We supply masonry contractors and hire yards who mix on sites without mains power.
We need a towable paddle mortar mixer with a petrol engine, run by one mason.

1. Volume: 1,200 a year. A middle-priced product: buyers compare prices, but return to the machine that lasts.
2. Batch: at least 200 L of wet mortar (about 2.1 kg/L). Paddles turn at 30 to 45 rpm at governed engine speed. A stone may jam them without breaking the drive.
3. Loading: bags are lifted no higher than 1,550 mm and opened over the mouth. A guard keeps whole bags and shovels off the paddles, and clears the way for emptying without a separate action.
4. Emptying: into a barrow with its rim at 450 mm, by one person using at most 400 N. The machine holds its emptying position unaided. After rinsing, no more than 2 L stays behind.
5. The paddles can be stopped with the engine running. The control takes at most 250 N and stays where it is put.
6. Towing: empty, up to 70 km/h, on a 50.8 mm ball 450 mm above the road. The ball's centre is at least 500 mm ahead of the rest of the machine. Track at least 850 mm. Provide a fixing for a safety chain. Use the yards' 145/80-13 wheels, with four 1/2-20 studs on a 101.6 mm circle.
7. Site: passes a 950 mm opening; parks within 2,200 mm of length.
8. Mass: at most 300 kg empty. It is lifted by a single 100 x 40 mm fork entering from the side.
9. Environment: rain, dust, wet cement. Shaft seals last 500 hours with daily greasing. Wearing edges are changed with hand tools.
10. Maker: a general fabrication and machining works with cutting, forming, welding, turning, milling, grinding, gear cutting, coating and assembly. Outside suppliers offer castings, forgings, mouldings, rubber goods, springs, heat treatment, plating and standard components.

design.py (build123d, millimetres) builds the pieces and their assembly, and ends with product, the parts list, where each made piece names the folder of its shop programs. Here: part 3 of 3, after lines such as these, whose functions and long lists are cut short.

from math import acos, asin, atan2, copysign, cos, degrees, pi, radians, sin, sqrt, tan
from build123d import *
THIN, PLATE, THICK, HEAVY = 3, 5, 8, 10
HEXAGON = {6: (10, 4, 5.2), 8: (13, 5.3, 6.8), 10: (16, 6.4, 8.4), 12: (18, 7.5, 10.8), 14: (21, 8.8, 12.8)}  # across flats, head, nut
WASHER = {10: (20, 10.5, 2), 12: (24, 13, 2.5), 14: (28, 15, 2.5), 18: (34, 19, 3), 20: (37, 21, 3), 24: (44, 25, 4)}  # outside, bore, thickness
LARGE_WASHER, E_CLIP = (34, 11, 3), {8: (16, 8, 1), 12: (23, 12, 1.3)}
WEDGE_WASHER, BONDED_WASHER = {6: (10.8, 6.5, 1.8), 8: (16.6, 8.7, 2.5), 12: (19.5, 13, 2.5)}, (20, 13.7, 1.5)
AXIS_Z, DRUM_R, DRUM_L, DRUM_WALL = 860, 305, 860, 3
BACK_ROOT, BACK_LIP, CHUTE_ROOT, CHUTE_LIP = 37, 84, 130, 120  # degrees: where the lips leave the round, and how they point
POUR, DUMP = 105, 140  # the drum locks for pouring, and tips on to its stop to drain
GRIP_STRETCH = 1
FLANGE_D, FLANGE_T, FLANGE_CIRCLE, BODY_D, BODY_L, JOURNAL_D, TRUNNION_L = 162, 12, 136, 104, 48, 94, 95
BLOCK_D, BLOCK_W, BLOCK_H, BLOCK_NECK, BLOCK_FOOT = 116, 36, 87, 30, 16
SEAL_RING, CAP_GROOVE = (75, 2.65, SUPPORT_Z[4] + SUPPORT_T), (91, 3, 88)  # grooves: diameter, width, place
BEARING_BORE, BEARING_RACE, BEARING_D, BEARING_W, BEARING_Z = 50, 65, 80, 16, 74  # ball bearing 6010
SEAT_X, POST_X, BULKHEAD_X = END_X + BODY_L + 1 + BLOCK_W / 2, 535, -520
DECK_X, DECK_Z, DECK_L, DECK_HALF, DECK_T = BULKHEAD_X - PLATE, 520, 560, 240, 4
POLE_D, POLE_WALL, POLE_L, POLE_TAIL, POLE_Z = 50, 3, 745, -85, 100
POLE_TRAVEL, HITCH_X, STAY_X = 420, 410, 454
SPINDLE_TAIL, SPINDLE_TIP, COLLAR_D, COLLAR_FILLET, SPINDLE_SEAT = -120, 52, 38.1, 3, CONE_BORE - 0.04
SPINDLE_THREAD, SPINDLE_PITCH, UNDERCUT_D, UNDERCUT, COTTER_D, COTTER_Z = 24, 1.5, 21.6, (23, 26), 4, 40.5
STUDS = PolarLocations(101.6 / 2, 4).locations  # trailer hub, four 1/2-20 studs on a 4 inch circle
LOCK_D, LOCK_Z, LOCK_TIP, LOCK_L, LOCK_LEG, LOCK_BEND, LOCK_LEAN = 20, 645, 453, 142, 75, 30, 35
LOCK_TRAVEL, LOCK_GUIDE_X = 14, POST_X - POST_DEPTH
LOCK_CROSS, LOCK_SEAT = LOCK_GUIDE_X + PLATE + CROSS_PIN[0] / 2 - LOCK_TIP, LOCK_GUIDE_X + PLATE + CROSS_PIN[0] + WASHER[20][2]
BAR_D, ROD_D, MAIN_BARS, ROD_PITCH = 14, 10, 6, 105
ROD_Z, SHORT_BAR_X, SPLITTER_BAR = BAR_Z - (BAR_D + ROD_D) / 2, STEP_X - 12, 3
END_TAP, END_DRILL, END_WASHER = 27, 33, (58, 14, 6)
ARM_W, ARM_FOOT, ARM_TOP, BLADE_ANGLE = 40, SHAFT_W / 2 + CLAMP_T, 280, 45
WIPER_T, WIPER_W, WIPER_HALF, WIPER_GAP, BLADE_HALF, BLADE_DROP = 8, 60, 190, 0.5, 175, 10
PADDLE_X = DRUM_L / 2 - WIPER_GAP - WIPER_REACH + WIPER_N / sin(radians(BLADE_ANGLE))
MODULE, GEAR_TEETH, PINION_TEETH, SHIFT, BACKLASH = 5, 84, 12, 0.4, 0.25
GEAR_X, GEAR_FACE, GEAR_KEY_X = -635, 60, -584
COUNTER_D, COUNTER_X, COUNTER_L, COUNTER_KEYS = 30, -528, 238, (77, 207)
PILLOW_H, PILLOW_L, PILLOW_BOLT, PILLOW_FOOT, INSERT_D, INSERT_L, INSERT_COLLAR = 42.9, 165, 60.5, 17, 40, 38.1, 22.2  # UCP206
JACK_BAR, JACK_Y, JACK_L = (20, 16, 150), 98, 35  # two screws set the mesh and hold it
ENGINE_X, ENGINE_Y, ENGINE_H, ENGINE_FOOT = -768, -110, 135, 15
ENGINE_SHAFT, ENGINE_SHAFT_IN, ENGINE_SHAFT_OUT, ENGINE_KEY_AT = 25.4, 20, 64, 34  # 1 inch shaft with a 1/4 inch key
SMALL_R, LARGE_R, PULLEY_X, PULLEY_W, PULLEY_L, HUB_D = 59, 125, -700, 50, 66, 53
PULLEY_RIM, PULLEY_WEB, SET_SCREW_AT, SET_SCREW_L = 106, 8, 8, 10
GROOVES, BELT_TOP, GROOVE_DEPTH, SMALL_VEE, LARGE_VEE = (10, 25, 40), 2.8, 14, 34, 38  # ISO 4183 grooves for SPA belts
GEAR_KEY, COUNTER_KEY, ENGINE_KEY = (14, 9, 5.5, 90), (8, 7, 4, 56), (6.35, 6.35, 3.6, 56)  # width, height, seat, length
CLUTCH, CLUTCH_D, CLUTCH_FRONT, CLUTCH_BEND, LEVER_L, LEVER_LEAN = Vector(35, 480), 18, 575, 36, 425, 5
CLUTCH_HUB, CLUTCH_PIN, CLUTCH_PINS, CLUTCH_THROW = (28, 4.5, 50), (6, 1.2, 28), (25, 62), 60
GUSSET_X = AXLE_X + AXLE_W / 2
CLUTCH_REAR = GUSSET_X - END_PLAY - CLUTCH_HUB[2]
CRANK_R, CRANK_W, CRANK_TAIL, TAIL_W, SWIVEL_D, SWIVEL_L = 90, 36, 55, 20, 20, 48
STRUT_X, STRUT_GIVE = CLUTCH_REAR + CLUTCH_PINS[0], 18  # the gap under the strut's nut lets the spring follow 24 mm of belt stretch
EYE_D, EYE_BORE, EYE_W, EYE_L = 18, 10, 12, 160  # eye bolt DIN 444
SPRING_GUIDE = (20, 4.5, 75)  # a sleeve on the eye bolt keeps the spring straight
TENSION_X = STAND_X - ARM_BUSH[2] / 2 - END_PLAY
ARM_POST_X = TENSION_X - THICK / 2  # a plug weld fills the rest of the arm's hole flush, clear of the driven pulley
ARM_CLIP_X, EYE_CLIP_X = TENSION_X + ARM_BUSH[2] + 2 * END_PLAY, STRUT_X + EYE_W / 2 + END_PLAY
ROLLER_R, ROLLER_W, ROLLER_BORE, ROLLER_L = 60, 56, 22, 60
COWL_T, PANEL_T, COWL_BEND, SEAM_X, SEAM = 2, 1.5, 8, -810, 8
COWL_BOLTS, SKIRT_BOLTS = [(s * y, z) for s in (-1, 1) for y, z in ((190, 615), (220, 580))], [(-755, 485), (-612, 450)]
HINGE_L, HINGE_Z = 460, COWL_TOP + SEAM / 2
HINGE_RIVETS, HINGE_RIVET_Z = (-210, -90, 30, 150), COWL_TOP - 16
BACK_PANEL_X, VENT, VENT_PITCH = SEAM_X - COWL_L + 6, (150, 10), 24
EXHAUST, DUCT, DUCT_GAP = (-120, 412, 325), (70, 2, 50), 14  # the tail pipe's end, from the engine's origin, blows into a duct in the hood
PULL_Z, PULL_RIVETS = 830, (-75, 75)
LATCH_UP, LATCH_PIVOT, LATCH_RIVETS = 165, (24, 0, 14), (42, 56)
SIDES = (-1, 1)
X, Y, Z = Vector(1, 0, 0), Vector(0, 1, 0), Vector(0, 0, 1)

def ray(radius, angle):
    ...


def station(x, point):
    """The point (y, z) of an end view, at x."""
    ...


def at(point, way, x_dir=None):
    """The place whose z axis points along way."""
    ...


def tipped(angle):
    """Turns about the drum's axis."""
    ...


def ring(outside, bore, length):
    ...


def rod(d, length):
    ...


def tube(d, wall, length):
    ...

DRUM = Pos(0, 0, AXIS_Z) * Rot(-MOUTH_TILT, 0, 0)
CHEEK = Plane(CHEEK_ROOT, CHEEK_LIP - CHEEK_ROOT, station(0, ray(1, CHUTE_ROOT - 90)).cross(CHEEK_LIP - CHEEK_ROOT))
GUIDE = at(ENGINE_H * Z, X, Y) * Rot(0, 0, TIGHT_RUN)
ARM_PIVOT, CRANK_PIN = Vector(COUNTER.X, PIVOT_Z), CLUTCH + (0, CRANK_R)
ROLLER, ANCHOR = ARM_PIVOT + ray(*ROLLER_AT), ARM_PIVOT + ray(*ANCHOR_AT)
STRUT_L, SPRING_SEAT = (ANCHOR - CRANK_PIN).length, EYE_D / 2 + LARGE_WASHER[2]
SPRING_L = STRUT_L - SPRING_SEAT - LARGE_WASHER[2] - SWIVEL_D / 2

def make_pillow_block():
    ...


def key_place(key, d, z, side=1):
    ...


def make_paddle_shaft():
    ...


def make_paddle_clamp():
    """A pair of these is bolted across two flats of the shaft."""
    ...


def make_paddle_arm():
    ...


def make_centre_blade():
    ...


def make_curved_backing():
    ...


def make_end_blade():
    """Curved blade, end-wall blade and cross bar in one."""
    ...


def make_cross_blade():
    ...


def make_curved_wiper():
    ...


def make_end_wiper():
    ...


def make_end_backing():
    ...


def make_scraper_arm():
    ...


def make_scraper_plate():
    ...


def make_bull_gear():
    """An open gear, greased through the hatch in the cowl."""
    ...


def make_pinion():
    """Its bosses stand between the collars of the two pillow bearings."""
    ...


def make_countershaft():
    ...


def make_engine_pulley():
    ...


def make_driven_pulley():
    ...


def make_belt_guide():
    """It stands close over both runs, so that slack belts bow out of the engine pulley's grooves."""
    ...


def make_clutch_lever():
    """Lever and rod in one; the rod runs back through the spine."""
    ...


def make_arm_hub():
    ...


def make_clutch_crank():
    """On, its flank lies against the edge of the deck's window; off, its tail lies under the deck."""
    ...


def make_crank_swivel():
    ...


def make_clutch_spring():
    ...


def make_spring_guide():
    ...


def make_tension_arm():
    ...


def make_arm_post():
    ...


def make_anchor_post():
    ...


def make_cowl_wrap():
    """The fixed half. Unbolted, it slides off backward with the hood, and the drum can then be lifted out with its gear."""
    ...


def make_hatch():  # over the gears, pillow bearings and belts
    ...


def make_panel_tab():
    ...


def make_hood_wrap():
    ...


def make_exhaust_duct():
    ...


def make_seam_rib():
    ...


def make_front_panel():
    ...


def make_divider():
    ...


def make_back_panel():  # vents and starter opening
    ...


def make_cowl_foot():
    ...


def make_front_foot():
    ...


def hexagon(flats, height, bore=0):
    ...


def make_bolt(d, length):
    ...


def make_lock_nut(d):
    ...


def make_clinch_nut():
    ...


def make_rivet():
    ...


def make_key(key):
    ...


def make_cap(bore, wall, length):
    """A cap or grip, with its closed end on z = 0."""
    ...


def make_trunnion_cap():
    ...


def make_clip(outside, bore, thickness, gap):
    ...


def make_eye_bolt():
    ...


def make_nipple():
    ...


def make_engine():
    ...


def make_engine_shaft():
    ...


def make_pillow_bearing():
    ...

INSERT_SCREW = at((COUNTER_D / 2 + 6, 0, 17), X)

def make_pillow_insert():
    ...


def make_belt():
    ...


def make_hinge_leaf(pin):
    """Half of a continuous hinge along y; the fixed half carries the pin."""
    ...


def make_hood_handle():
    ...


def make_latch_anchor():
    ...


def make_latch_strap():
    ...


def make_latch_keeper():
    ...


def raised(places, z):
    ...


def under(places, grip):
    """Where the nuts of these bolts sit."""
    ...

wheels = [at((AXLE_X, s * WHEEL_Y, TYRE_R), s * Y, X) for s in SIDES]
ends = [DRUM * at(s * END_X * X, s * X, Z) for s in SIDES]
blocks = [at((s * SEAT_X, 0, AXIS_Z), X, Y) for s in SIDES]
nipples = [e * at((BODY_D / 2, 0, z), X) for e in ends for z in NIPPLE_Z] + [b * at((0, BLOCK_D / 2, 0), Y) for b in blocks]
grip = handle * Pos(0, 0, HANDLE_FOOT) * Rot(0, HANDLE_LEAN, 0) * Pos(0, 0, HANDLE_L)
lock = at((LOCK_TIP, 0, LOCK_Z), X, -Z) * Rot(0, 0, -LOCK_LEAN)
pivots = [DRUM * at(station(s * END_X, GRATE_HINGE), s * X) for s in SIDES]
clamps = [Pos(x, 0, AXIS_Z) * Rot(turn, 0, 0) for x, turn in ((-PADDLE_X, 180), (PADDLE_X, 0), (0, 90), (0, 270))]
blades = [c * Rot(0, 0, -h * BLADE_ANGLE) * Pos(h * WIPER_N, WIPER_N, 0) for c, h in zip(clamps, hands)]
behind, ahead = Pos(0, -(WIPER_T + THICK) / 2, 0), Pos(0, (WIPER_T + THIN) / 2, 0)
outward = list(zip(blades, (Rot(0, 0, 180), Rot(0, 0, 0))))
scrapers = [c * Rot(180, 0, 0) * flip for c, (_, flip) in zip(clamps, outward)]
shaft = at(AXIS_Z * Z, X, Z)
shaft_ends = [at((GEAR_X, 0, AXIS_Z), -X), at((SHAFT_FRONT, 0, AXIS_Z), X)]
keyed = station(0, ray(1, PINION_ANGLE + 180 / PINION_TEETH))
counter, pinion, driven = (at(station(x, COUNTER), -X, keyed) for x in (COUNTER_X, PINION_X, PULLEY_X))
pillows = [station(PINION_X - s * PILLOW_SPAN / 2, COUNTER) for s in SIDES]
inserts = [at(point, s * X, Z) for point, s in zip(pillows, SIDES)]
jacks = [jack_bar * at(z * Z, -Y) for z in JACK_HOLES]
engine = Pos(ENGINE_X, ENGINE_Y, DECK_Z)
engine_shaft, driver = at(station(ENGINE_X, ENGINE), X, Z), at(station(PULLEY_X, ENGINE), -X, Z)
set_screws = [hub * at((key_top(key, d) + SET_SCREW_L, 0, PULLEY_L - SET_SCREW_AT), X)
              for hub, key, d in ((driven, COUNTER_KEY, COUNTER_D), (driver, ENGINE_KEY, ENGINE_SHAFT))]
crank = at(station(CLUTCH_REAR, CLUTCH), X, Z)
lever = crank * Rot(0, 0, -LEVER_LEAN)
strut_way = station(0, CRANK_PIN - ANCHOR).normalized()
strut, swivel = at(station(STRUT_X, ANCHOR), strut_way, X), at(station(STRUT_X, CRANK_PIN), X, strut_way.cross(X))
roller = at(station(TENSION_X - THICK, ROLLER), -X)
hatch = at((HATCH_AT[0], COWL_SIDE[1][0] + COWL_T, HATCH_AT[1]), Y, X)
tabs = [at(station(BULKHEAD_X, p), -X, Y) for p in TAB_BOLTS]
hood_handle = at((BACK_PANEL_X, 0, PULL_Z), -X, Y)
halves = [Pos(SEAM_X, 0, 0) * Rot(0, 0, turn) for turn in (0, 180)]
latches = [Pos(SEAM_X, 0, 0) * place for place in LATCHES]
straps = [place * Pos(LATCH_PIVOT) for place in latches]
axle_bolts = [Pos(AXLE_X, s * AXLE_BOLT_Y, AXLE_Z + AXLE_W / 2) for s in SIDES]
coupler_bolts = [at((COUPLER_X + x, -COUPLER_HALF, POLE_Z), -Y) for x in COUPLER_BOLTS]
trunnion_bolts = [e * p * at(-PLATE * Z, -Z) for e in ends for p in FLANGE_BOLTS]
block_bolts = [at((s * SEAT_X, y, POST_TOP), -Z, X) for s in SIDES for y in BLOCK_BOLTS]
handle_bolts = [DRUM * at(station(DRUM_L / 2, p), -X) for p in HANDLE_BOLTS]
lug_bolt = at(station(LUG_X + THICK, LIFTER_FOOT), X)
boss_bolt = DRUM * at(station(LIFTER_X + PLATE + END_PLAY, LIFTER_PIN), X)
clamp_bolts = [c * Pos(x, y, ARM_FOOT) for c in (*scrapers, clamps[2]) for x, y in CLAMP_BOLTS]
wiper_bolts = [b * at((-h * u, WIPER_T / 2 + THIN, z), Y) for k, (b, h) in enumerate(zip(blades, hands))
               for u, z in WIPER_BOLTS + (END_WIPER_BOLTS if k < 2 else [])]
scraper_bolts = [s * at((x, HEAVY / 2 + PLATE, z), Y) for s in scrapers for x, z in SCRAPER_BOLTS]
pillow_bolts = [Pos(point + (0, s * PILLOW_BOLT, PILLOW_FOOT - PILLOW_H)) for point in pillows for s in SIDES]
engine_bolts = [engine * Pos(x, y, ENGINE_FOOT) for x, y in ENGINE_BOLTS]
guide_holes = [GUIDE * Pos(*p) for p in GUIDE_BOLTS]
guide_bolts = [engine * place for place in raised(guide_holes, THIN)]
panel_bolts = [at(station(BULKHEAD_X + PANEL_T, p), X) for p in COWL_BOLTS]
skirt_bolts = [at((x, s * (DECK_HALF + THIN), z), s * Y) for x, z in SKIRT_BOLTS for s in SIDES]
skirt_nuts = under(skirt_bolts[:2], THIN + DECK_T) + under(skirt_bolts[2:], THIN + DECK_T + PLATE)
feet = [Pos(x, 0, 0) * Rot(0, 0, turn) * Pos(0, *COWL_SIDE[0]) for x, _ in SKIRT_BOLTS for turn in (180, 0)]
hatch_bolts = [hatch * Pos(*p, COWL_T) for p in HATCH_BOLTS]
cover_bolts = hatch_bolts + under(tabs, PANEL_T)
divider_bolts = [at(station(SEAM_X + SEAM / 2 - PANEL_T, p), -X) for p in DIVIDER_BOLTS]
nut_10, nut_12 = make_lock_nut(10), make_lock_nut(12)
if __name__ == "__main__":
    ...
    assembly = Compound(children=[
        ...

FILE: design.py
        *nipples * make_nipple(),  # Grease nipple
        ends[1] * Pos(0, 0, CAP_GROOVE[2] - 1) * make_trunnion_cap(),  # Trunnion cap
        *trunnion_bolts * ring(*BONDED_WASHER),  # Trunnion washer
        *raised(trunnion_bolts, BONDED_WASHER[2]) * make_bolt(12, 35),  # Trunnion bolt
        *under(trunnion_bolts, PLATE + FLANGE_T) * nut_12,  # Trunnion nut
        *blocks * make_pillow_block(),  # Pillow block
        *block_bolts * make_bolt(12, 45),  # Block bolt
        *under(block_bolts, THICK + BLOCK_FOOT) * ring(*WASHER[12]),  # Block washer
        *under(block_bolts, THICK + BLOCK_FOOT + WASHER[12][2]) * nut_12,  # Block nut

        shaft * make_paddle_shaft(),  # Paddle shaft
        *shaft_ends * ring(*END_WASHER),  # Shaft washer
        *raised(shaft_ends, END_WASHER[2]) * ring(*WEDGE_WASHER[12]),  # Shaft lock washer
        *raised(shaft_ends, END_WASHER[2] + WEDGE_WASHER[12][2]) * make_bolt(12, 30),  # Shaft bolt
        *(clamps + scrapers) * make_paddle_clamp(),  # Paddle clamp
        *[c * Rot(0, 0, -BLADE_ANGLE) for c in clamps] * make_paddle_arm(),  # Paddle arm
        *[b * behind * flip for b, flip in outward] * make_end_blade(),  # End blade
        *[b * behind for b in blades[2:]] * make_centre_blade(),  # Centre blade
        *[b * behind * Pos(0, (PLATE - THICK) / 2, 0) for b in blades[2:]] * make_cross_blade(),  # Cross blade
        *blades * make_curved_wiper(),  # Curved wiper
        *[b * ahead for b in blades] * make_curved_backing(),  # Curved backing
        *[b * flip for b, flip in outward] * make_end_wiper(),  # End wiper
        *[b * ahead * flip for b, flip in outward] * make_end_backing(),  # End backing
        *wiper_bolts * make_bolt(10, 35),  # Wiper bolt
        *under(wiper_bolts, THIN + WIPER_T + THICK) * nut_10,  # Wiper nut
        *scrapers * make_scraper_arm(),  # Scraper arm
        *[s * Pos(0, (HEAVY + PLATE) / 2, 0) for s in scrapers] * make_scraper_plate(),  # Scraper plate
        *scraper_bolts * ring(*WASHER[10]),  # Scraper washer
        *raised(scraper_bolts, WASHER[10][2]) * make_bolt(10, 30),  # Scraper bolt
        *under(scraper_bolts, HEAVY + PLATE) * nut_10,  # Scraper nut
        *clamp_bolts * make_bolt(10, 90),  # Clamp bolt
        *under(clamp_bolts, 2 * ARM_FOOT) * nut_10,  # Clamp nut

        shaft * Pos(0, 0, GEAR_X) * make_bull_gear(),  # Bull gear
        *[shaft * key_place(GEAR_KEY, BEARING_BORE, GEAR_KEY_X, s) for s in SIDES] * make_key(GEAR_KEY),  # Gear key
        counter * make_countershaft(),  # Countershaft
        pinion * make_pinion(),  # Pinion
        driven * make_driven_pulley(),  # Driven pulley
        *[counter * key_place(COUNTER_KEY, COUNTER_D, z) for z in COUNTER_KEYS] * make_key(COUNTER_KEY),  # Countershaft key
        *[at(point, X, Y) for point in pillows] * make_pillow_bearing(),  # Pillow bearing
        *inserts * make_pillow_insert(),  # Pillow insert
        *[place * INSERT_SCREW for place in inserts] * rod(6, -6),  # Insert screw
        *pillow_bolts * ring(*WASHER[14]),  # Pillow washer
        *raised(pillow_bolts, WASHER[14][2]) * make_bolt(14, 50),  # Pillow bolt
        *under(pillow_bolts, PILLOW_FOOT + HEAVY) * make_lock_nut(14),  # Pillow nut
        *raised(jacks, PILLOW_L / 2 + JACK_L - JACK_Y) * make_bolt(10, JACK_L),  # Jack screw
        *raised(jacks, JACK_BAR[1] / 2) * hexagon(HEXAGON[10][0], HEXAGON[10][2], 10),  # Jack nut
        engine * make_engine(),  # Engine
        engine_shaft * make_engine_shaft(),  # Engine shaft
        engine_shaft * key_place(ENGINE_KEY, ENGINE_SHAFT, ENGINE_KEY_AT) * make_key(ENGINE_KEY),  # Engine key
        driver * make_engine_pulley(),  # Engine pulley
        *set_screws * rod(8, -SET_SCREW_L),  # Set screw
        *engine_bolts * make_bolt(10, 35),  # Engine bolt
        *under(engine_bolts, ENGINE_FOOT + DECK_T) * ring(*WASHER[10]),  # Engine washer
        *under(engine_bolts, ENGINE_FOOT + DECK_T + WASHER[10][2]) * nut_10,  # Engine nut
        *[at((PULLEY_X - z) * X, X, Y) for z in GROOVES] * make_belt(),  # Belt
        engine * GUIDE * make_belt_guide(),  # Belt guide
        *guide_bolts * ring(*WEDGE_WASHER[8]),  # Guide washer
        *raised(guide_bolts, WEDGE_WASHER[8][2]) * make_bolt(8, 20),  # Guide bolt

        lever * make_clutch_lever(),  # Clutch lever
        lever * at((LEVER_L, 0, CLUTCH_FRONT - CLUTCH_REAR), X) * make_cap(CLUTCH_D - GRIP_STRETCH, 2, 100),  # Lever grip
        crank * make_arm_hub(),  # Arm hub
        *[crank * Pos(0, 0, CLUTCH_PINS[0] + s * (SWIVEL_L - PLATE) / 2) for s in SIDES] * make_clutch_crank(),  # Clutch crank
        *[crank * at((-CLUTCH_PIN[2] / 2, 0, z), X) for z in CLUTCH_PINS] * tube(*CLUTCH_PIN),  # Clutch pin
        at(station(GUSSET_X + PLATE, CLUTCH), X) * ring(*WASHER[18]),  # Clutch washer
        swivel * make_crank_swivel(),  # Crank swivel
        strut * make_eye_bolt(),  # Eye bolt
        *[strut * Pos(0, 0, z) for z in (EYE_D / 2, SPRING_SEAT + SPRING_L)] * ring(*LARGE_WASHER),  # Strut washer
        strut * Pos(0, 0, SPRING_SEAT) * make_clutch_spring(),  # Clutch spring
        strut * Pos(0, 0, SPRING_SEAT + SPRING_L - SPRING_GUIDE[2]) * make_spring_guide(),  # Spring guide
        strut * Pos(0, 0, STRUT_L + SWIVEL_D / 2 + STRUT_GIVE) * nut_10,  # Strut nut
        at(station(TENSION_X, ARM_PIVOT), X, Y) * make_tension_arm(),  # Tension arm
        at(station(ARM_POST_X, ARM_PIVOT), X) * make_arm_post(),  # Arm post
        at(station(TENSION_X, ANCHOR), X) * make_anchor_post(),  # Anchor post
        at(station(ARM_CLIP_X, ARM_PIVOT), X, -Y) * make_clip(*E_CLIP[12], 10),  # Arm clip
        at(station(EYE_CLIP_X, ANCHOR), X, -Z) * make_clip(*E_CLIP[8], 7),  # Eye clip
        roller * ring(ROLLER_BORE, 12.2, ROLLER_L),  # Roller sleeve
        roller * Pos(0, 0, (ROLLER_L - ROLLER_W) / 2) * ring(2 * ROLLER_R, ROLLER_BORE, ROLLER_W),  # Roller
        *under([roller], THICK) * make_bolt(12, 90),  # Roller bolt
        roller * Pos(0, 0, ROLLER_L) * nut_12,  # Roller nut

        halves[0] * Pos(SEAM / 2, 0, 0) * make_cowl_wrap(),  # Cowl wrap
        halves[1] * Pos(SEAM / 2, 0, 0) * make_hood_wrap(),  # Hood wrap
        *[h * Pos(SEAM / 2, 0, 0) for h in halves] * make_seam_rib(),  # Seam rib
        Pos(BULKHEAD_X, 0, 0) * make_front_panel(),  # Front panel
        Pos(BACK_PANEL_X, 0, 0) * make_back_panel(),  # Back panel
        Pos(SEAM_X + SEAM / 2, 0, 0) * make_divider(),  # Divider
        *feet[:2] * make_cowl_foot(),  # Cowl foot
        *feet[2:] * make_front_foot(),  # Front foot
        *tabs * make_panel_tab(),  # Panel tab
        hatch * make_hatch(),  # Hatch
        engine * at(DUCT_GAP * Y + EXHAUST, Y) * make_exhaust_duct(),  # Exhaust duct
        hood_handle * make_hood_handle(),  # Hood handle
        *[hood_handle * Pos(y, 0, 2.5) for y in PULL_RIVETS] * make_rivet(),  # Handle rivet
        *(panel_bolts + skirt_bolts) * make_bolt(10, 25),  # Cowl bolt
        *(under(panel_bolts, PANEL_T + PLATE) + skirt_nuts) * nut_10,  # Cowl nut
        *divider_bolts * ring(*WEDGE_WASHER[6]),  # Divider washer
        *raised(divider_bolts, WEDGE_WASHER[6][2]) * make_bolt(6, 12),  # Divider bolt
        *cover_bolts * ring(*WEDGE_WASHER[6]),  # Cover washer
        *raised(cover_bolts, WEDGE_WASHER[6][2]) * make_bolt(6, 12),  # Cover bolt
        *(under(divider_bolts, PANEL_T + COWL_T) + under(hatch_bolts, 2 * COWL_T) + raised(tabs, COWL_T)) * make_clinch_nut(),  # Clinch nut
        halves[0] * Pos(0, 0, HINGE_Z) * make_hinge_leaf(True),  # Fixed leaf
        halves[1] * Pos(0, 0, HINGE_Z) * make_hinge_leaf(False),  # Moving leaf
        *[h * at((SEAM / 2 + COWL_T, y, HINGE_RIVET_Z), X) for h in halves for y in HINGE_RIVETS] * make_rivet(),  # Hinge rivet
        *latches * make_latch_anchor(),  # Latch anchor
        *straps * make_latch_strap(),  # Latch strap
        *latches * make_latch_keeper(),  # Latch keeper

        *[place * Pos(-s * x, 0, 2) for s in SIDES for place in latches for x in LATCH_RIVETS] * make_rivet(),  # Latch rivet
    ])

    def each(name, *numbers):
        return [f"{name}-{k}" for k in numbers]

    def every(name, count):
        return each(name, *range(1, count + 1))

    def nth(k, names):
        return [f"{name}-{k}" for name in names.split(", ")]

    def one(names):
        return nth(1, names)

    def both(names):
        return nth(1, names) + nth(2, names)

    def made(material, finish, names, **more):
        return {name: {"folder": name.lower().replace(" ", "_"), "material": material, "finish": finish, **more} for name in names.split(", ")}

    def bought(what, names, finish="zinc steel", material="steel", **more):
        return {name: {"bought": what, "finish": finish, "material": material, **more} for name in names.split(", ")}

    def thread(d, pitch, start, end, male=True):
        return {"male": male, "d": d, "pitch": pitch, "from": start, "to": end}

    def join(how, first, others):
        return [[other, first, how] for other in others]

    def joint(kind, name, on, point, axis=X, **more):
        return {"name": name, "type": kind, "on": on, "moves": name, "at": point, "axis": axis, **more}

    def put(copies, *moves):
        return {"put": copies, "path": moves} if moves else {"put": copies}

    def in_turn(copies, *moves):
        return [put([copy], *moves) for copy in copies]

    def group(name, steps, *moves):
        return [{"group": name, "steps": steps}, put(["@" + name], *moves)]

    def out_of(place, length):
        return Plane(place).z_dir * length

    def bolted(name, numbers, place, length, *moves, head=("bolt",), tail=("nut",)):
        return [put(each(f"{name} {part}", *numbers), out_of(place, travel), *moves)
                for parts, travel in ((head, length + 5), (tail, -40)) for part in parts]

    def wheel_steps(k, out):
        bearings = [put(nth(2 * k - 1, "Bearing cup, Bearing cone"), -out), put(nth(2 * k, "Bearing cup, Bearing cone"), out)]
        return [*group(f"stub {k}", [put(nth(k, "Axle stub")), put(nth(k, "Spindle"), out)], out),
                *bolted("Axle", [k], axle_bolts[0], 65, tail=("washer", "nut")),
                *group(f"hub {k}", [put(nth(k, "Wheel hub")), *bearings, put(nth(k, "Hub seal"), -out)], out),
                *in_turn(nth(k, "Spindle washer, Spindle nut"), out),
                put(nth(k, "Cotter pin"), 90 * Z), put(nth(k, "Hub cap"), out), put(nth(k, "Rim, Tyre"), out), put(every("Wheel nut", 4 * k)[-4:], out)]

    def paddle_steps(k, layers, bolts, *moves):
        return group(f"paddle {k}", [put(nth(k, "Paddle clamp")), put(nth(k, "Paddle arm"), out_of(clamps[k - 1], 300)),
                                     *[put(layer, Plane(blades[k - 1]).y_dir * 150) for layer in layers],
                                     *bolted("Wiper", bolts, wiper_bolts[bolts[0] - 1], 35)], *moves, mouth)

    def end_paddle_steps(k, *moves):
        layers = nth(k, "End blade"), nth(k, "Curved wiper, End wiper"), nth(k, "Curved backing, End backing")
        return paddle_steps(k, layers, range(6 * k - 5, 6 * k + 1), *moves)

    def centre_paddle_steps(k, *moves):
        layers = nth(k - 2, "Centre blade, Cross blade"), nth(k, "Curved wiper"), nth(k, "Curved backing")
        return paddle_steps(k, layers, range(4 * k + 1, 4 * k + 5), *moves)

    def scraper_steps(k, move):
        return group(f"scraper {k}", [put(nth(k + 4, "Paddle clamp")), put(nth(k, "Scraper arm"), out_of(scrapers[k - 1], 100)),
                                      put(nth(k, "Scraper plate"), out_of(scraper_bolts[2 * k - 1], 100)),
                                      *bolted("Scraper", (2 * k - 1, 2 * k), scraper_bolts[2 * k - 1], 30, head=("washer", "bolt"))], move, mouth)

    def clamp_steps(k, place):
        """Bolt and nut come down beside the middle of the drum, and sideways to their hole."""
        x, y, z = place.position - AXIS_Z * Z
        aside = Vector(-copysign(200, x), copysign(60, y), 0) if k <= 8 else Vector(copysign(110, x), 0, copysign(110, z))
        return bolted("Clamp", [k], place, 90, aside, 800 * Z)

    def trunnion_steps(k, out):
        seals, supports = every("Lip seal", 4 * k)[-4:], every("Seal support", 5 * k)[-5:]
        return [*group(f"trunnion {k}", [put(nth(k, "Trunnion")), *in_turn([layer[n] for n in (2, 1, 0) for layer in (supports, seals)], -out),
                                         *in_turn([supports[3], seals[3], supports[4], f"Seal circlip-{k}"], out),
                                         put(each("Grease nipple", 2 * k - 1, 2 * k), out_of(DRUM, 50))], out),
                *bolted("Trunnion", range(4 * k - 3, 4 * k + 1), trunnion_bolts[4 * k - 1], 280, head=("washer", "bolt")),
                put(nth(k, "Bearing outer, Bearing inner"), out), *in_turn(nth(k, "Shim pack, Pillow block"), out),
                put(nth(k + 4, "Grease nipple"), 50 * Z)]

    def latch_steps(name, first_rivet):
        return [put(copies, out_of(place, 100)) for k, place in enumerate(latches)
                for copies in (nth(k + 1, name), each("Latch rivet", first_rivet + 2 * k, first_rivet + 2 * k + 1))]

    BLACK, RED, MILD, STRONG = "black paint", "#c8142b paint", "mild steel S235", "structural steel S355"
    PETROL_ENGINE = "petrol engine 5.9 kW 3600 rpm with 6:1 reducer, recoil start, stop switch and tail pipe"
    mouth, tight_run = out_of(DRUM, 800), Plane(GUIDE).x_dir
    drain = [(tipped(DUMP) * DRUM * Pos(station(100, ray(DRUM_R - 40, a)))).position for a in (270, CHUTE_ROOT)]  # from the floor to the chute's root
    long_bars = every("Long bar", MAIN_BARS)
    pin_out, batch = 71, 4500  # mm until the hitch pin frees the pole; newtons of mortar
    grate_swing, lifter_swing, hood_swing = 27.7, 142.5, 181.5  # degrees while the drum tips to its stop, and until the hood lies on the cowl
    arm_swing, swivel_swing = [-6.5, 15.2], [-2.5, 100.7]  # degrees from stretched belts to clutch off
    clutch_off, clutch_on = {"clutch": -CLUTCH_THROW, "strut": STRUT_GIVE}, {"clutch": 0, "strut": 0}

    # The paddles lie loose in the drum, beside the shaft's way, until it is in.
    paddles = [end_paddle_steps(1, PADDLE_X * X), scraper_steps(2, -PADDLE_X * X), end_paddle_steps(2, -PADDLE_X * X), scraper_steps(1, PADDLE_X * X),
               centre_paddle_steps(3, 180 * Y), centre_paddle_steps(4, 130 * X, -130 * Y)]
    loose = {copy: Vector(0, 75, -60).rotate(Axis.X, turn) for (built, _), turn in zip(paddles, (180, 180, 0, 0, 90, 270))
             for step in built["steps"] for copy in step["put"]}

    product = {
        "name": "Towable mortar mixer",
        "yearly": 1200,
        "pieces": {
            **made(MILD, BLACK, "Spine, Post, Foot, Block seat, Lifter lug, Lock guide, Lock bush, Stop plate, Sleeve stay, Pole sleeve, "
                                "Pole bush, Fork pocket, Bulkhead, Pedestal cheek, Gear guard, Deck, Deck rib, Bearing stand, Arm bush, Axle hanger, "
                                "Axle gusset, Engine bearer, Belt guide, Tension arm, Arm hub, Clutch crank, Cowl foot, Front foot, Exhaust duct"),
            **made(STRONG, BLACK, "Stand plate, Jack bar, Axle tube, Axle stub, Tow pole, Lock pin, Clutch lever, Arm post, Anchor post"),
            **made(STRONG, BLACK, "Spindle", threads=[thread(SPINDLE_THREAD, SPINDLE_PITCH, SPINDLE_TIP * Z, UNDERCUT[1] * Z)]),
            **made("steel DC01", BLACK, "Cowl wrap, Hood wrap, Seam rib, Front panel, Panel tab, Back panel, Divider, Hatch"),
            **made(STRONG, RED, "Drum shell, Chute cheek, Front plate, Rear plate, Dump handle, Bag splitter, Paddle clamp, Paddle arm, "
                                "End blade, Centre blade, Cross blade, Curved backing, End backing, Scraper arm, Scraper plate"),
            **made(MILD, RED, "Drum stop, Lock socket, Handle plate, Front rail, Rear rail, Back rail, Chute rail, Long bar, Short bar, "
                              "Long rod, Short rod, Lifter boss, Grate lifter"),
            **made("cast iron", RED, "Trunnion, Pillow block"),
            **made("cast iron", "cast iron", "Driven pulley, Engine pulley"),
            **made("ductile iron", "cast iron", "Bull gear"),
            **made("alloy steel 42CrMo4", RED, "Paddle shaft"),
            **made("steel C45", "steel", "Countershaft"),
            **made("case-hardening steel 16MnCr5", "steel", "Pinion"),
            **made(MILD, "zinc steel", "Pivot bush, Crank swivel, Spring guide"),
            **made("stainless steel 304", "stainless steel", "Seal support"),
            **made("spring steel", "zinc steel", "Lock spring, Clutch spring"),
            **made("rubber NR", "black rubber", "Curved wiper, End wiper"),
            **made("TPU", "orange plastic", "Lip seal"),
            **bought(PETROL_ENGINE, "Engine", "dark grey paint", "aluminium", grams=27000,
                     threads=[thread(8, 1.25, p.position, p.position - 18 * X, False) for p in guide_holes]),
            **bought(PETROL_ENGINE, "Engine shaft", "steel"),
            **bought("trailer wheel 145/80-13, four holes", "Rim", "white paint", grams=4500),
            **bought("trailer wheel 145/80-13, four holes", "Tyre", "black rubber", "rubber", grams=5000),
            **bought("trailer hub with four studs", "Wheel hub", BLACK, "cast iron",
                     threads=[thread(12.7, 1.27, p.position + 2 * Z, p.position + 22 * Z) for p in STUDS]),
            **bought("taper roller bearing L44649/L44610", "Bearing cup, Bearing cone", "steel"),
            **bought("radial shaft seal 38.1 x 50.3 x 7", "Hub seal", "black rubber", "rubber NBR"),
            **bought("hub dust cap 52", "Hub cap", "brass"),
            **bought("wheel nut 1/2-20", "Wheel nut", threads=[thread(12.7, 1.27, 0 * Z, 14 * Z, False)]),  # seats on a cone
            **bought("ball coupler for a 2 inch ball and a 50 mm pole", "Coupler", "brass", grams=1500),
            **bought("ball-detent hitch pin 12 x 75", "Hitch pin"),  # a sprung ball in its tip keeps it in
            **bought("cotter pin ISO 1234 4 x 45", "Cotter pin", set=True),
            **bought("spring pin ISO 8752 8 x 80", "Pole stop pin"),  # spring pins are 0.5 oversize until they are driven in
            **bought("spring pin ISO 8752 6 x 28", "Clutch pin"),
            **bought("spring pin ISO 8752 5 x 50", "Lock cross pin"),
            **bought("sealed ball bearing 6010-2RS C3", "Bearing outer, Bearing inner", "steel"),
            **bought("shim rings DIN 988 50 x 62, packed to 7", "Shim pack", "steel"),
            **bought("circlip DIN 472 72 x 2.5", "Seal circlip", "blackened steel", "spring steel", flexible=True),
            **bought("DIN6799 12", "Arm clip", "blackened steel", "spring steel"),
            **bought("DIN6799 8", "Eye clip", "blackened steel", "spring steel"),
            **bought("eye bolt DIN 444 M10 x 160", "Eye bolt", threads=[thread(10, 1.5, EYE_L * Z, (EYE_L - 32) * Z)]),
            **bought("grease nipple DIN 71412 M6", "Grease nipple", threads=[thread(6, 1, 0 * Z, -5.5 * Z)]),
            **bought("pillow block ball bearing UCP206", "Pillow bearing", "dark grey paint", "cast iron"),
            **bought("pillow block ball bearing UCP206", "Pillow insert", "steel",
                     threads=[thread(6, 1, INSERT_SCREW.position - X, INSERT_SCREW.position - 6 * X, False)]),
            **bought("flat idler pulley 120 x 56 with ball bearings", "Roller", grams=900),
            **bought("flat idler pulley 120 x 56 with ball bearings", "Roller sleeve"),
            **bought("wrapped V-belt SPA 1282", "Belt", "black rubber", "rubber"),
            **bought("parallel key DIN 6885 14 x 9 x 90", "Gear key", "steel"),
            **bought("parallel key DIN 6885 8 x 7 x 56", "Countershaft key", "steel"),
            **bought("parallel key 1/4 inch", "Engine key", "steel"),
            **bought("rubber grip for a 25 mm bar", "Handle grip", "black rubber", "rubber"),
            **bought("rubber grip for an 18 mm bar", "Lever grip", "black rubber", "rubber"),
            **bought("domed snap-on end cap 93", "Trunnion cap", "#c8142b plastic", "TPE"),
            **bought("ribbed tube insert 50", "Pole plug", "black plastic", "TPE"),
            **bought("continuous hinge 460 x 2", "Fixed leaf, Moving leaf", BLACK),
            **bought("rubber T-handle draw latch", "Latch anchor", BLACK),
            **bought("rubber T-handle draw latch", "Latch strap", "black rubber", "rubber"),
            **bought("keeper for a T-handle draw latch", "Latch keeper", BLACK),
            **bought("bow handle 110, to rivet on", "Hood handle", BLACK),
            **bought("ISO4017 M14x50", "Pillow bolt"),
            **bought("ISO4017 M12x90", "Roller bolt"),
            **bought("ISO4017 M12x80", "Coupler bolt"),
            **bought("ISO4017 M12x65", "Axle bolt"),
            **bought("ISO4017 M12x45", "Block bolt"),
            **bought("ISO4017 M12x35", "Trunnion bolt, Grate bolt"),
            **bought("ISO4017 M12x30", "Shaft bolt"),
            **bought("ISO4017 M10x90", "Clamp bolt"),
            **bought("ISO4017 M10x50", "Boss bolt"),
            **bought("ISO4017 M10x35", "Wiper bolt, Engine bolt, Jack screw"),
            **bought("ISO4017 M10x30", "Handle bolt, Lug bolt, Scraper bolt"),
            **bought("ISO4017 M10x25", "Cowl bolt"),
            **bought("ISO4017 M8x20", "Guide bolt"),
            **bought("ISO4017 M6x12", "Divider bolt, Cover bolt"),
            **bought("ISO4026 M8x10 with locking patch", "Set screw"),
            **bought("ISO4026 M6x6", "Insert screw"),
            **bought("ISO7040 M14", "Pillow nut"),
            **bought("ISO7040 M12", "Axle nut, Coupler nut, Grate nut, Block nut, Roller nut"),
            **bought("ISO7040 M12", "Trunnion nut", RED),
            **bought("ISO7040 M10", "Handle nut, Lifter nut, Wiper nut, Scraper nut, Clamp nut, Engine nut, Strut nut, Cowl nut"),
            **bought("ISO4032 M10", "Jack nut"),
            **bought("castle nut DIN 937 M24x1.5", "Spindle nut", threads=[thread(SPINDLE_THREAD, SPINDLE_PITCH, 0 * Z, 15 * Z, False)]),
            **bought("ISO7089 M24", "Spindle washer"),
            **bought("plain washer DIN 125 19 x 34 x 3", "Clutch washer"),
            **bought("ISO7089 M20", "Lock washer"),
            **bought("ISO7089 M14", "Pillow washer"),
            **bought("ISO7089 M12", "Grate washer, Axle washer, Block washer"),
            **bought("ISO7089 M10", "Lug washer, Scraper washer, Engine washer"),
            **bought("large washer DIN 1052 14 x 58 x 6", "Shaft washer"),
            **bought("large washer ISO 7094 11 x 34 x 3", "Strut washer"),
            **bought("wedge lock washer DIN 25201 13 x 19.5 x 2.5", "Shaft lock washer"),
            **bought("wedge lock washer DIN 25201 8.7 x 16.6 x 2.5", "Guide washer"),
            **bought("wedge lock washer DIN 25201 6.5 x 10.8 x 1.8", "Divider washer, Cover washer"),
            **bought("bonded sealing washer 13.7 x 20 x 1.5", "Trunnion washer"),
            **bought("CLINCH M6", "Clinch nut"),
            **bought("RIVET 4x4", "Hinge rivet, Latch rivet, Handle rivet"),
        },
        "bodies": {
            "frame": one("Spine"),
            "drum": [*one("Drum shell, Chute cheek, Front plate, Rear plate, Handle plate, Dump handle, Handle grip, Trunnion cap"),
                     *both("Drum stop, Lock socket, Handle bolt, Handle nut, Pivot bush, Grate washer, Grate bolt, Grate nut"),
                     *both("Trunnion, Seal circlip, Bearing outer"), *every("Lip seal", 8), *every("Seal support", 10),
                     *every("Grease nipple", 4), *every("Trunnion washer", 8), *every("Trunnion bolt", 8), *every("Trunnion nut", 8)],
            "paddles": [*one("Paddle shaft, Bull gear"), *both("Gear key, Bearing inner, Shim pack, Shaft washer, Shaft lock washer, Shaft bolt"),
                        *both("End blade, Centre blade, Cross blade, End wiper, End backing, Scraper arm, Scraper plate"),
                        *every("Paddle clamp", 6), *every("Clamp bolt", 12), *every("Clamp nut", 12), *every("Paddle arm", 4),
                        *every("Curved wiper", 4), *every("Curved backing", 4), *every("Wiper bolt", 20), *every("Wiper nut", 20),
                        *every("Scraper washer", 4), *every("Scraper bolt", 4), *every("Scraper nut", 4)],
            "grate": [*one("Front rail, Rear rail, Back rail, Chute rail, Bag splitter, Lifter boss, Boss bolt"), "Lifter nut-2",
                      *long_bars, *both("Short bar, Long rod, Short rod")],
            "lifter": one("Grate lifter"),
            "lock": one("Lock pin, Lock cross pin, Lock washer"),
            "engine": [*one("Engine shaft, Engine key, Engine pulley"), "Set screw-2"],
            "countershaft": one("Countershaft, Pinion, Driven pulley, Set screw") + both("Countershaft key, Pillow insert, Insert screw"),
            "clutch": one("Clutch lever, Lever grip, Arm hub") + both("Clutch crank, Clutch pin"),
            "swivel": ["Crank swivel-1", "Strut washer-2", "Spring guide-1"],
            "strut": one("Eye bolt, Strut washer, Strut nut"),
            "tensioner": one("Tension arm, Arm post, Anchor post, Arm clip, Eye clip, Roller sleeve, Roller bolt, Roller nut"),
            "roller": one("Roller"),
            "hood": ["Seam rib-2", *one("Hood wrap, Back panel, Exhaust duct, Hood handle, Moving leaf"), *both("Latch keeper, Handle rivet"),
                     *every("Hinge rivet", 8)[4:], *every("Latch rivet", 8)[4:]],
            **{f"latch {k}": nth(k, "Latch strap") for k in (1, 2)},
            **{f"wheel {k}": [*nth(k, "Wheel hub, Hub seal, Hub cap, Rim, Tyre"), *every("Bearing cup", 2 * k)[-2:], *every("Wheel nut", 4 * k)[-4:]]
               for k in (1, 2)},
            "pole": one("Tow pole, Pole plug, Pole stop pin, Coupler") + both("Pole bush, Coupler bolt, Coupler nut"),
            "hitch pin": one("Hitch pin"),
        },
        "joins": [  # all welds are MIG
            *join("weld", "Spine-1", one("Post, Fork pocket, Bulkhead") + both("Pedestal cheek")),
            *join("weld", "Post-1", one("Foot, Lifter lug, Lock guide, Lock bush, Stop plate, Sleeve stay, Pole sleeve") + ["Block seat-2"]),
            *join("weld", "Pole sleeve-1", one("Sleeve stay")),
            *join("weld", "Tow pole-1", both("Pole bush")),
            *join("weld", "Bulkhead-1", one("Deck, Block seat, Stand plate") + both("Pedestal cheek, Deck rib")),
            *join("weld", "Block seat-1", one("Gear guard") + both("Pedestal cheek")),
            *join("weld", "Deck-1", one("Bearing stand, Axle gusset") + both("Axle hanger, Deck rib, Engine bearer")),
            *join("weld", "Bearing stand-1", one("Stand plate, Arm bush")),
            *join("weld", "Stand plate-1", one("Jack bar")),
            *join("weld", "Axle tube-1", one("Axle gusset") + both("Axle hanger")),
            *join("weld", "Axle gusset-1", both("Axle hanger, Deck rib")),
            *[[f"Spindle-{k}", f"Axle stub-{k}", "weld"] for k in (1, 2)],
            *join("weld", "Drum shell-1", one("Chute cheek, Front plate, Rear plate")),
            *join("weld", "Front plate-1", both("Lock socket, Drum stop")),
            *join("weld", "Handle plate-1", one("Dump handle")),
            *[[f"Paddle arm-{k}", f"Paddle clamp-{k}", "weld"] for k in (1, 2, 3, 4)],
            *[[f"End blade-{k}", f"Paddle arm-{k}", "weld"] for k in (1, 2)],
            *[[blade, f"Paddle arm-{k + 2}", "weld"] for k in (1, 2) for blade in nth(k, "Centre blade, Cross blade")],
            *[[f"Scraper arm-{k}", f"Paddle clamp-{k + 4}", "weld"] for k in (1, 2)],
            *join("weld", "Arm hub-1", both("Clutch crank")),
            *join("weld", "Tension arm-1", one("Arm post, Anchor post")),
            *join("weld", "Cowl wrap-1", one("Seam rib") + both("Cowl foot, Front foot, Panel tab")),
            *join("weld", "Hood wrap-1", ["Seam rib-2", *one("Back panel, Exhaust duct")]),
            *join("weld", long_bars[SPLITTER_BAR - 1], one("Bag splitter")),
            *join("weld", "Front rail-1", one("Lifter boss") + both("Long rod, Short rod")),
            *join("weld", "Rear rail-1", both("Long rod")),
            *join("weld", "Back rail-1", one("Front rail, Rear rail") + long_bars + both("Short bar")),
            *join("weld", "Chute rail-1", one("Front rail, Rear rail") + long_bars + both("Short bar, Short rod")),
            *[[other, bar, "weld"] for bar in long_bars for other in both("Long rod, Short rod")],
            *join("press", "Wheel hub-1", ["Hub cap-1", "Hub seal-1", *each("Bearing cup", 1, 2)]),
            *join("press", "Wheel hub-2", ["Hub cap-2", "Hub seal-2", *each("Bearing cup", 3, 4)]),
            *join("press", "Tow pole-1", one("Pole stop pin, Pole plug")),
            *join("press", "Clutch lever-1", one("Lever grip") + both("Clutch pin")),
            *join("press", "Seam rib-1", every("Clinch nut", 4)),
            *join("press", "Cowl wrap-1", each("Clinch nut", 5, 6)),
            *[[f"Clinch nut-{k + 6}", f"Panel tab-{k}", "press"] for k in (1, 2)],
            *join("press", "Paddle shaft-1", both("Bearing inner")),
            ["Lock cross pin-1", "Lock pin-1", "press"], ["Trunnion cap-1", "Trunnion-2", "snap"], ["Handle grip-1", "Dump handle-1", "press"],
        ],
        "joints": [
            joint("slide", "lock", "frame", (POST_X, 0, LOCK_Z), range=[0, LOCK_TRAVEL]),  # like hitch pin and pole, it is also free to turn
            # The ramps lift the pin, so the drum latches by itself, both upright and for pouring
            joint("hinge", "drum", "frame", AXIS_Z * Z, range=[0, DUMP], after={"lock": LOCK_TRAVEL}, holds_by=one("Lock pin, Lock socket")),
            joint("hinge", "grate", "drum", pivots[1].position, range=[-grate_swing, 0], after={"lock": LOCK_TRAVEL}),
            joint("hinge", "lifter", "frame", lug_bolt.position, range=[0, lifter_swing], after={"lock": LOCK_TRAVEL}),
            joint("hinge", "engine", "frame", engine_shaft.position),  # the reducer's output shaft, at 600 rpm
            joint("hinge", "countershaft", "frame", counter.position),
            joint("hinge", "paddles", "frame", AXIS_Z * Z),
            # Thrown off, the crank first lets the strut run out to its nut, and only then draws the roller off the belts
            joint("hinge", "clutch", "frame", lever.position, range=[-CLUTCH_THROW, 0], after={"strut": STRUT_GIVE}),
            joint("hinge", "swivel", "clutch", swivel.position, range=swivel_swing),
            joint("slide", "strut", "swivel", swivel.position, -strut_way, range=[0, STRUT_GIVE], holds_by="load"),  # the belts' tension presses it in
            joint("hinge", "tensioner", "frame", station(TENSION_X, ARM_PIVOT), range=arm_swing, after={"strut": STRUT_GIVE}),
            joint("hinge", "roller", "tensioner", roller.position),
            # A rubber latch sits stretched in its keeper, and is pulled a little further before it swings out
            *[joint("hinge", f"latch {k}", "frame", place.position, Plane(place).y_dir, range=[0, 170]) for k, place in enumerate(straps, 1)],
            joint("hinge", "hood", "frame", (SEAM_X, 0, HINGE_Z), Y, range=[0, hood_swing], after={"latch 1": 90, "latch 2": 90}),
            # Unbolted, each axle stub also slides in with its wheel, to its second hole
            *[joint("hinge", f"wheel {k}", "frame", place.position, Y) for k, place in enumerate(wheels, 1)],
            joint("slide", "hitch pin", "frame", (HITCH_X, 0, POLE_Z), Y, range=[0, pin_out], comes_out=True),
            joint("slide", "pole", "frame", (HITCH_X, 0, POLE_Z), range=[0, POLE_TRAVEL], after={"hitch pin": pin_out}),
        ],
        "stops": [
            {"joint": "drum", "at": 0, "between": ["Drum stop-2", "Stop plate-1"]},
            {"joint": "drum", "at": DUMP, "between": ["Drum stop-1", "Stop plate-1"]},
            {"joint": "lock", "at": 0, "between": one("Lock cross pin, Lock guide")},
            {"joint": "lock", "at": LOCK_TRAVEL, "between": one("Lock washer, Lock bush")},
            *[{"joint": "clutch", "at": end, "between": one("Clutch crank, Deck")} for end in (0, -CLUTCH_THROW)],
            {"joint": "strut", "at": STRUT_GIVE, "between": one("Strut nut, Crank swivel")},
            {"joint": "hood", "at": 0, "between": one("Back panel, Deck")},
            {"joint": "hood", "at": hood_swing, "between": one("Hood wrap, Cowl wrap")},
            {"joint": "pole", "at": 0, "between": one("Coupler, Pole sleeve")},
            {"joint": "pole", "at": POLE_TRAVEL, "between": one("Pole stop pin, Pole sleeve")},
        ],
        "loops": [{"between": ["lifter", "grate"], "at": boss_bolt.position, "axis": X},
                  {"between": ["strut", "tensioner"], "at": strut.position, "axis": X}],
        "couples": [  # all three belts drive; with the clutch off they go slack, and all but the engine stands still
            {"follows": "countershaft", "drive": "engine", "between": one("Driven pulley, Engine pulley"), "belt": "Belt-1"},
            *[{"follows": "roller", "drive": "engine", "between": one("Roller, Engine pulley"), "belt": belt, "crossed": True}
              for belt in every("Belt", 3)],
            {"follows": "paddles", "drive": "countershaft", "ratio": -PINION_TEETH / GEAR_TEETH, "between": one("Bull gear, Pinion")},
        ],
        "springs": [
            {"copy": "Lock spring-1", "from": ["lock", (LOCK_SEAT, 0, LOCK_Z)], "to": ["frame", (POST_X - PLATE, 0, LOCK_Z)]},
            {"copy": "Clutch spring-1", "from": ["strut", strut.position + SPRING_SEAT * strut_way],
             "to": ["swivel", strut.position + (SPRING_SEAT + SPRING_L) * strut_way]},
        ],
        "order": [
            # the frame weldment
            put(one("Spine")), put(one("Fork pocket"), -100 * Z), put(one("Bulkhead"), -100 * X), put(both("Pedestal cheek"), 300 * Z),
            *group("post", [put(one("Post")), put(one("Lock guide, Stop plate, Sleeve stay"), -200 * X), put(one("Lock bush, Pole sleeve"), 200 * X),
                            put(one("Foot"), -100 * Z), put(one("Lifter lug"), -100 * Y)], 200 * X),
            put(both("Block seat"), 100 * Z), put(one("Gear guard"), 100 * Z),

            *group("deck", [put(one("Deck")), put(both("Axle hanger"), -200 * Z), put(one("Axle gusset"), -300 * Z),
                            put(both("Deck rib, Engine bearer"), -300 * Z), put(one("Axle tube"), -100 * Z),
                            *in_turn(one("Bearing stand, Stand plate, Jack bar"), 100 * Z), put(one("Arm bush"), -200 * X)], -200 * X),
            # running gear and tow pole
            *wheel_steps(1, -250 * Y), *wheel_steps(2, 250 * Y),
            *group("pole", [put(one("Tow pole")), put(both("Pole bush"), 100 * Y)], 700 * X),
            put(one("Pole plug"), -50 * X), put(one("Pole stop pin"), -100 * Z), put(one("Hitch pin"), 90 * Y),
            put(one("Coupler"), 200 * X), *bolted("Coupler", (1, 2), coupler_bolts[0], 80),
            # clutch and drum lock
            *group("crank", [put(one("Arm hub")), put(["Clutch crank-1"], -60 * X), put(["Clutch crank-2"], 60 * X),
                             put(one("Crank swivel"), 100 * X)], -80 * Z, -100 * X, -200 * Z),
            put(one("Clutch washer"), 40 * X, -300 * Z), put(one("Clutch lever"), 1400 * X), put(one("Lever grip"), Plane(lever).x_dir * 120),

            put(["Clutch pin-1"], 50 * Z, 50 * Y, 400 * Z), put(["Clutch pin-2"], 400 * Z),
            *group("strut", [put(one("Eye bolt")), *in_turn([*one("Strut washer, Clutch spring, Spring guide"), "Strut washer-2"], 200 * strut_way)],
                   -200 * strut_way),
            put(one("Strut nut"), 14 * strut_way, 75 * X.cross(strut_way), 400 * Z),
            *group("tension arm", [put(one("Tension arm")), put(one("Arm post, Anchor post"), 60 * X), put(one("Roller, Roller sleeve"), -60 * X),
                                   *bolted("Roller", [1], roller * Rot(180, 0, 0), 90)], -300 * X),
            put(one("Arm clip"), 100 * Y), put(one("Eye clip"), 100 * Z),
            *in_turn(one("Lock washer, Lock spring"), -60 * Z, -150 * X), put(one("Lock pin"), 150 * X),
            put(one("Lock cross pin"), Plane(lock).y_dir * 150),
            # the drum
            *group("drum", [
                put(one("Drum shell")), put(one("Chute cheek"), CHEEK.z_dir * 300), put(one("Rear plate"), -100 * X),
                put(one("Front plate"), 100 * X), put(both("Lock socket, Drum stop"), 100 * X),
                *[step for steps in paddles for step in steps], {**put(one("Paddle shaft"), -1200 * X), "aside": loose},
                *trunnion_steps(1, -220 * X), *trunnion_steps(2, 220 * X),
                *[step for k, place in enumerate(clamp_bolts, 1) for step in clamp_steps(k, place)],
                *[put(nth(k, "Gear key"), 7 * s * Z, -120 * X) for k, s in enumerate(SIDES, 1)],
                *in_turn(one("Bull gear, Shaft washer, Shaft lock washer, Shaft bolt"), -120 * X),
                *in_turn(nth(2, "Shaft washer, Shaft lock washer, Shaft bolt") + one("Trunnion cap"), 100 * X)], 600 * Z),
            *[step for k in range(4) for step in (*in_turn(nth(k + 1, "Block washer, Block nut"), 200 * SIDES[k % 2] * Y),
                                                  put(nth(k + 1, "Block bolt"), -50 * Z, -50 * SIDES[k // 2] * X, 400 * SIDES[k % 2] * Y))],
            # drive
            put(one("Pillow bearing, Pillow insert"), 400 * Z),
            *group("countershaft", [put(one("Countershaft")), put(nth(2, "Pillow bearing, Pillow insert"), -150 * X),
                                    put(both("Countershaft key"), 100 * keyed), put(one("Pinion"), 150 * X)], -300 * X),
            put(both("Insert screw"), 50 * Z), *bolted("Pillow", (1, 2, 3, 4), pillow_bolts[0], 50, head=("washer", "bolt"), tail=()),
            *in_turn(each("Pillow nut", 2, 1, 4), -40 * Z, 300 * Y), put(["Pillow nut-3"], -70 * Z, 45 * X, -300 * Y),
            put(both("Jack nut"), 100 * Y), put(both("Jack screw"), 100 * Y),
            put(one("Driven pulley"), -300 * X), put(["Set screw-1"], 20 * keyed, -300 * X),
            *group("engine", [put(one("Engine, Engine shaft")), put(one("Engine key"), 15 * Z, 100 * X), put(one("Engine pulley"), 100 * X),
                              put(["Set screw-2"], 150 * Z)], -500 * X),
            *[step for pair in ((1, 3), (2, 4)) for step in bolted("Engine", pair, engine_bolts[0], 35, tail=("washer", "nut"))],
            {"put": every("Belt", 3), "in_place": "wound"},  # the endless belts are looped over the pulleys with the clutch off
            put(one("Belt guide"), -50 * tight_run, -400 * Y), *[put(both(name), 30 * X, -400 * Y) for name in ("Guide washer", "Guide bolt")],
            # cowl
            put(one("Front panel"), 600 * Z), put(every("Cowl bolt", 4), 30 * X),
            *[put([f"Cowl nut-{k}"], -25 * X, copysign(300, y) * Y) for k, (y, _) in enumerate(COWL_BOLTS, 1)],
            *group("front cowl", [put(one("Seam rib")), put(every("Clinch nut", 4), 50 * X), put(one("Cowl wrap"), 100 * X),
                                  put(each("Clinch nut", 5, 6), -50 * Y), put(both("Panel tab"), 50 * X), put(each("Clinch nut", 7, 8), -50 * X),
                                  put(nth(1, "Cowl foot, Front foot"), 100 * Y), put(nth(2, "Cowl foot, Front foot"), -100 * Y),
                                  *latch_steps("Latch anchor", 1)], -700 * X),
            *[step for k, place in enumerate(skirt_bolts, 5) for step in bolted("Cowl", [k], place, 25)],
            put(one("Hatch"), 100 * Y),
            *[step for k, place in enumerate(cover_bolts, 1) for step in bolted("Cover", [k], place, 12, head=("washer", "bolt"), tail=())],
            put(one("Divider"), 700 * Z), put(every("Divider washer", 4), -400 * X), put(every("Divider bolt", 4), -400 * X),
            *group("hood", [put(one("Hood wrap")), put(["Seam rib-2"], 100 * X), put(one("Exhaust duct"), 100 * Y),
                            *in_turn(one("Back panel, Hood handle") + both("Handle rivet"), -100 * X), *latch_steps("Latch keeper", 5),
                            put(one("Fixed leaf, Moving leaf"), 100 * X), put(every("Hinge rivet", 8)[4:], -30 * X)], -500 * X),
            put(every("Hinge rivet", 4), 30 * X),
            put(both("Latch strap"), 100 * X),  # the straps come pinned to their anchors, and are only hooked in here
            # grate and handle
            *group("grate", [put(one("Chute rail")), put(one("Front rail"), 100 * X), put(one("Rear rail"), -100 * X), put(one("Back rail"), mouth),
                             put(both("Long rod, Short rod"), mouth), put(long_bars + both("Short bar"), mouth),
                             put(one("Bag splitter"), mouth), put(one("Lifter boss"), 100 * X)], mouth),
            *in_turn(nth(1, "Pivot bush, Grate washer"), -30 * X), *bolted("Grate", [1], pivots[0], 35),
            *in_turn(nth(2, "Pivot bush, Grate washer"), 30 * X), *bolted("Grate", [2], pivots[1], 35),
            put(one("Grate lifter, Lug washer"), -50 * Y, 600 * Z), put(one("Lug bolt, Boss bolt"), 100 * X),
            put(["Lifter nut-1"], -15 * X, -600 * Y), put(["Lifter nut-2"], -20 * X, mouth),
            *group("handle", [put(one("Handle plate")), put(one("Dump handle"), 100 * X), put(one("Handle grip"), out_of(grip, 150))], 200 * X),
            *bolted("Handle", (1, 2), handle_bolts[0], 50, 25 * Y, mouth),
        ],
        "show": [
            {"move": {"engine": 5400}, "seconds": 1.5, "steady": True},
            {"move": {**clutch_off, "lock": LOCK_TRAVEL}, "seconds": 0.4},
            {"move": {"drum": POUR}, "seconds": 0.8},
            {"move": {**clutch_on, "lock": 0}, "seconds": 0.4},
            {"move": {"engine": 10800}, "seconds": 1.5, "steady": True},
            {"move": {**clutch_off, "lock": LOCK_TRAVEL}, "seconds": 0.4},
            {"move": {"drum": DUMP}, "seconds": 0.4},
            {"move": {"drum": 0}, "seconds": 0.9},
            {"move": {"lock": 0}, "seconds": 0.2},
        ],
        "carries": [{"on": one("Drum shell, Front plate, Rear plate"), "newtons": batch}, {"on": one("Bag splitter"), "newtons": 450}],
        "spec": {
            "grams": 288000,
            "flows": [{"of": "water", "in": drain[0], "out": drain[1], "open": {"lock": LOCK_TRAVEL, "drum": DUMP}, "bore": 50}],
            "mates": [["Rim-1", "PCD 101.6"]],
            "work": [{"drive": "drum", "by": "arm", "out": "grate", "travel": grate_swing}],
            "loads": [{"on": "Drum shell-1", "newtons": batch, "way": -Z, "at": (AXIS_Z - DRUM_R) * Z},
                      {"joint": "paddles", "newton_metres": 1100}, {"joint": "drum", "newtons": 400}, {"joint": "clutch", "newtons": 250}],
        },
    }
